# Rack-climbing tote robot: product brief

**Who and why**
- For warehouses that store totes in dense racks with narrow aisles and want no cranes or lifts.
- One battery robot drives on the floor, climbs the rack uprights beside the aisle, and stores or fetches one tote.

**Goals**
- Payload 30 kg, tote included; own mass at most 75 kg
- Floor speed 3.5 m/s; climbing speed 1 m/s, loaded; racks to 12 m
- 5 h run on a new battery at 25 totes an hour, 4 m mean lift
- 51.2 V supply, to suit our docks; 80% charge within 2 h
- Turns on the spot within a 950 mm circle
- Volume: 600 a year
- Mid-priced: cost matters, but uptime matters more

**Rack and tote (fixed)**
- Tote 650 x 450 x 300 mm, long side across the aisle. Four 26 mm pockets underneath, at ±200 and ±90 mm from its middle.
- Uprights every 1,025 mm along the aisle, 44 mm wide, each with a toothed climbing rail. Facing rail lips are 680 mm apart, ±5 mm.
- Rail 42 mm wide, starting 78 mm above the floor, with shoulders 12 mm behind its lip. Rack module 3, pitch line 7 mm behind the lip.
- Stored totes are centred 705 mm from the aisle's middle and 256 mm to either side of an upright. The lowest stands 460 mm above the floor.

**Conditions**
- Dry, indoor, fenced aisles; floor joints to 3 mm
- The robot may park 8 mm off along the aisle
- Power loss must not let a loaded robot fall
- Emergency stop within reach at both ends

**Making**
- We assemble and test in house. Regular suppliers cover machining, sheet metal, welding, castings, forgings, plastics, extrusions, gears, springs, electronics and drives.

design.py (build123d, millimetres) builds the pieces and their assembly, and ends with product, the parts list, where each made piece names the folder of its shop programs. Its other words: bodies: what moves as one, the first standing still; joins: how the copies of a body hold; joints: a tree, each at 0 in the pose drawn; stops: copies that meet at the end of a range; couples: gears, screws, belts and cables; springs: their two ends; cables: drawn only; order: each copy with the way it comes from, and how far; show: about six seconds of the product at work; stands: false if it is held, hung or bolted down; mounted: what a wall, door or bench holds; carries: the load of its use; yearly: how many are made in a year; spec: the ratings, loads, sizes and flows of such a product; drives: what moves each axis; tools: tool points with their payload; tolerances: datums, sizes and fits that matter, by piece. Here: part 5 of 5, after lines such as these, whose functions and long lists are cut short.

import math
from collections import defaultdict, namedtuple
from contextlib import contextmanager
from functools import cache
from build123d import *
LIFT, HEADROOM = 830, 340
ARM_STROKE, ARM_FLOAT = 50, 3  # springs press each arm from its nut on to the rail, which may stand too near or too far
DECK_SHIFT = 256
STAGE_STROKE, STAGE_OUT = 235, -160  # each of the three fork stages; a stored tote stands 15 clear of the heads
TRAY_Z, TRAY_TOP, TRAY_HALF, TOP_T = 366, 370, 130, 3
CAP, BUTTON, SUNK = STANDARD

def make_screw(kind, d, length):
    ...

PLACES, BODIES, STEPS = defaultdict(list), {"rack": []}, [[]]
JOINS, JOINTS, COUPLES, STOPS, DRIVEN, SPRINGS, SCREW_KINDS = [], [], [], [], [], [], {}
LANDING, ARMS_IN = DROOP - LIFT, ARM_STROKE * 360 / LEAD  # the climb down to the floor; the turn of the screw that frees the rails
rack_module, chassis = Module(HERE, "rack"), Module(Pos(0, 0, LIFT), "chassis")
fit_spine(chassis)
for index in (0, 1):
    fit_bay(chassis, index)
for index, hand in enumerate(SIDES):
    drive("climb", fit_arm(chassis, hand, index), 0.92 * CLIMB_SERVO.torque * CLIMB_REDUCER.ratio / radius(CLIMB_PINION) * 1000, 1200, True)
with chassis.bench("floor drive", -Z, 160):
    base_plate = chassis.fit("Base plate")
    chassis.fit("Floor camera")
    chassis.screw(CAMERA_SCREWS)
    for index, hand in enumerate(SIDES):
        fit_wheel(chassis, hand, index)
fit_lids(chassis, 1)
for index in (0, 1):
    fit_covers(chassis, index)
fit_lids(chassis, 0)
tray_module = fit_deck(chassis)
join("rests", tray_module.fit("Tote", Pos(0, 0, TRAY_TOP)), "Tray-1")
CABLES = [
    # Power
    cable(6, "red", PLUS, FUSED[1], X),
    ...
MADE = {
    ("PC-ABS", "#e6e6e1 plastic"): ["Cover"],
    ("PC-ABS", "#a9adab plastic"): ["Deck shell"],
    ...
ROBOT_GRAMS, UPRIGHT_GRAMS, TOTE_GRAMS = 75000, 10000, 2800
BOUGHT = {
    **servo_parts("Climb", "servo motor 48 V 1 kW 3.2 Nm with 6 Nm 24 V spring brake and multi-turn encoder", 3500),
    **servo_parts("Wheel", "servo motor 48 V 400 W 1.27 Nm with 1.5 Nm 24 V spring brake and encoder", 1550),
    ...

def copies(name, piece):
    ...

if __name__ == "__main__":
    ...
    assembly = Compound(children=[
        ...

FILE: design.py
        *copies("Cap screw M5x16", make_screw(CAP, 5, 16)),  # Cap screw M5x16
        *copies("Cap screw M5x40", make_screw(CAP, 5, 40)),  # Cap screw M5x40
        *copies("Cap screw M6x16", make_screw(CAP, 6, 16)),  # Cap screw M6x16
        *copies("Cap screw M6x65", make_screw(CAP, 6, 65)),  # Cap screw M6x65
        *copies("Sunk screw M3x10", make_screw(SUNK, 3, 10)),  # Sunk screw M3x10
        *copies("Sunk screw M4x10", make_screw(SUNK, 4, 10)),  # Sunk screw M4x10
        *copies("Sunk screw M4x12", make_screw(SUNK, 4, 12)),  # Sunk screw M4x12

        *copies("Sunk screw M4x14", make_screw(SUNK, 4, 14)),  # Sunk screw M4x14
        *copies("Sunk screw M4x16", make_screw(SUNK, 4, 16)),  # Sunk screw M4x16
        *copies("Sunk screw M4x25", make_screw(SUNK, 4, 25)),  # Sunk screw M4x25
        *copies("Sunk screw M4x8", make_screw(SUNK, 4, 8)),  # Sunk screw M4x8
        *copies("Sunk screw M5x12", make_screw(SUNK, 5, 12)),  # Sunk screw M5x12
        *copies("Sunk screw M5x16", make_screw(SUNK, 5, 16)),  # Sunk screw M5x16
        *copies("Sunk screw M6x16", make_screw(SUNK, 6, 16)),  # Sunk screw M6x16
        *copies("Sunk screw M6x22", make_screw(SUNK, 6, 22)),  # Sunk screw M6x22
    ])

product = {
    "name": "Rack-climbing tote robot",
    "yearly": 600,
    "pieces": {**{name: {"folder": name.lower().replace(" ", "_"), "material": material, "finish": finish} for (material, finish), names in MADE.items() for name in names}, **BOUGHT},
    "bodies": BODIES,
    "joins": JOINS,
    "joints": JOINTS,
    "stops": STOPS,
    "couples": COUPLES,
    "springs": SPRINGS,
    # 1,170 N climb with a full tote. With the fork right out, one motor lifts 1,010 N of it for a few seconds. Each brake holds 1,670 N.
    "drives": DRIVEN,
    "tools": [{"on": "Tray-1", "at": tray_module.point(0, 0, TRAY_TOP), "payload_kg": 30}],
    "carries": [{"on": ["Tray-1"], "newtons": 300}],
    "cables": CABLES,
    "tolerances": {"together": [["Spine", "Bulkhead"], ["Base plate", "Bulkhead"], ["Yoke", "Head plate"], ["Yoke", "Gear plate"], ["Yoke", "Cheek"], ["Nut beam", "Cheek"],
                                ["Deck plate", "Fixed bar"], ["Outer tie", "Outer bar"], ["Middle tie", "Middle bar"], ["Tray", "Inner bar"]]},
    "order": STEPS[0],
    "stands": False,
    "mounted": ["Upright-1", "Upright-2"],
    "show": [
        {"move": {"fork": -STAGE_OUT}, "seconds": 1},
        {"move": {"shift": -DECK_SHIFT}, "seconds": 0.8},
        {"move": {"climb": LANDING}, "seconds": 1.4},
        {"move": {"lead screw": ARMS_IN, "right float": ARM_FLOAT, "left float": ARM_FLOAT}, "seconds": 0.8},
        {"move": {"right wheel": 360, "left wheel": -360}, "seconds": 0.6},
        {"move": {"lead screw": 0, "right float": 0, "left float": 0}, "seconds": 0.8},
        {"move": {"climb": HEADROOM - 100}, "seconds": 1.4},
        {"move": {"shift": -2 * DECK_SHIFT}, "seconds": 0.8},
        {"move": {"fork": STAGE_STROKE - STAGE_OUT}, "seconds": 1.2},
    ],
    "spec": {"grams": ROBOT_GRAMS + 2 * UPRIGHT_GRAMS + TOTE_GRAMS, "volts": 51.2, "run_hours": 5},
}
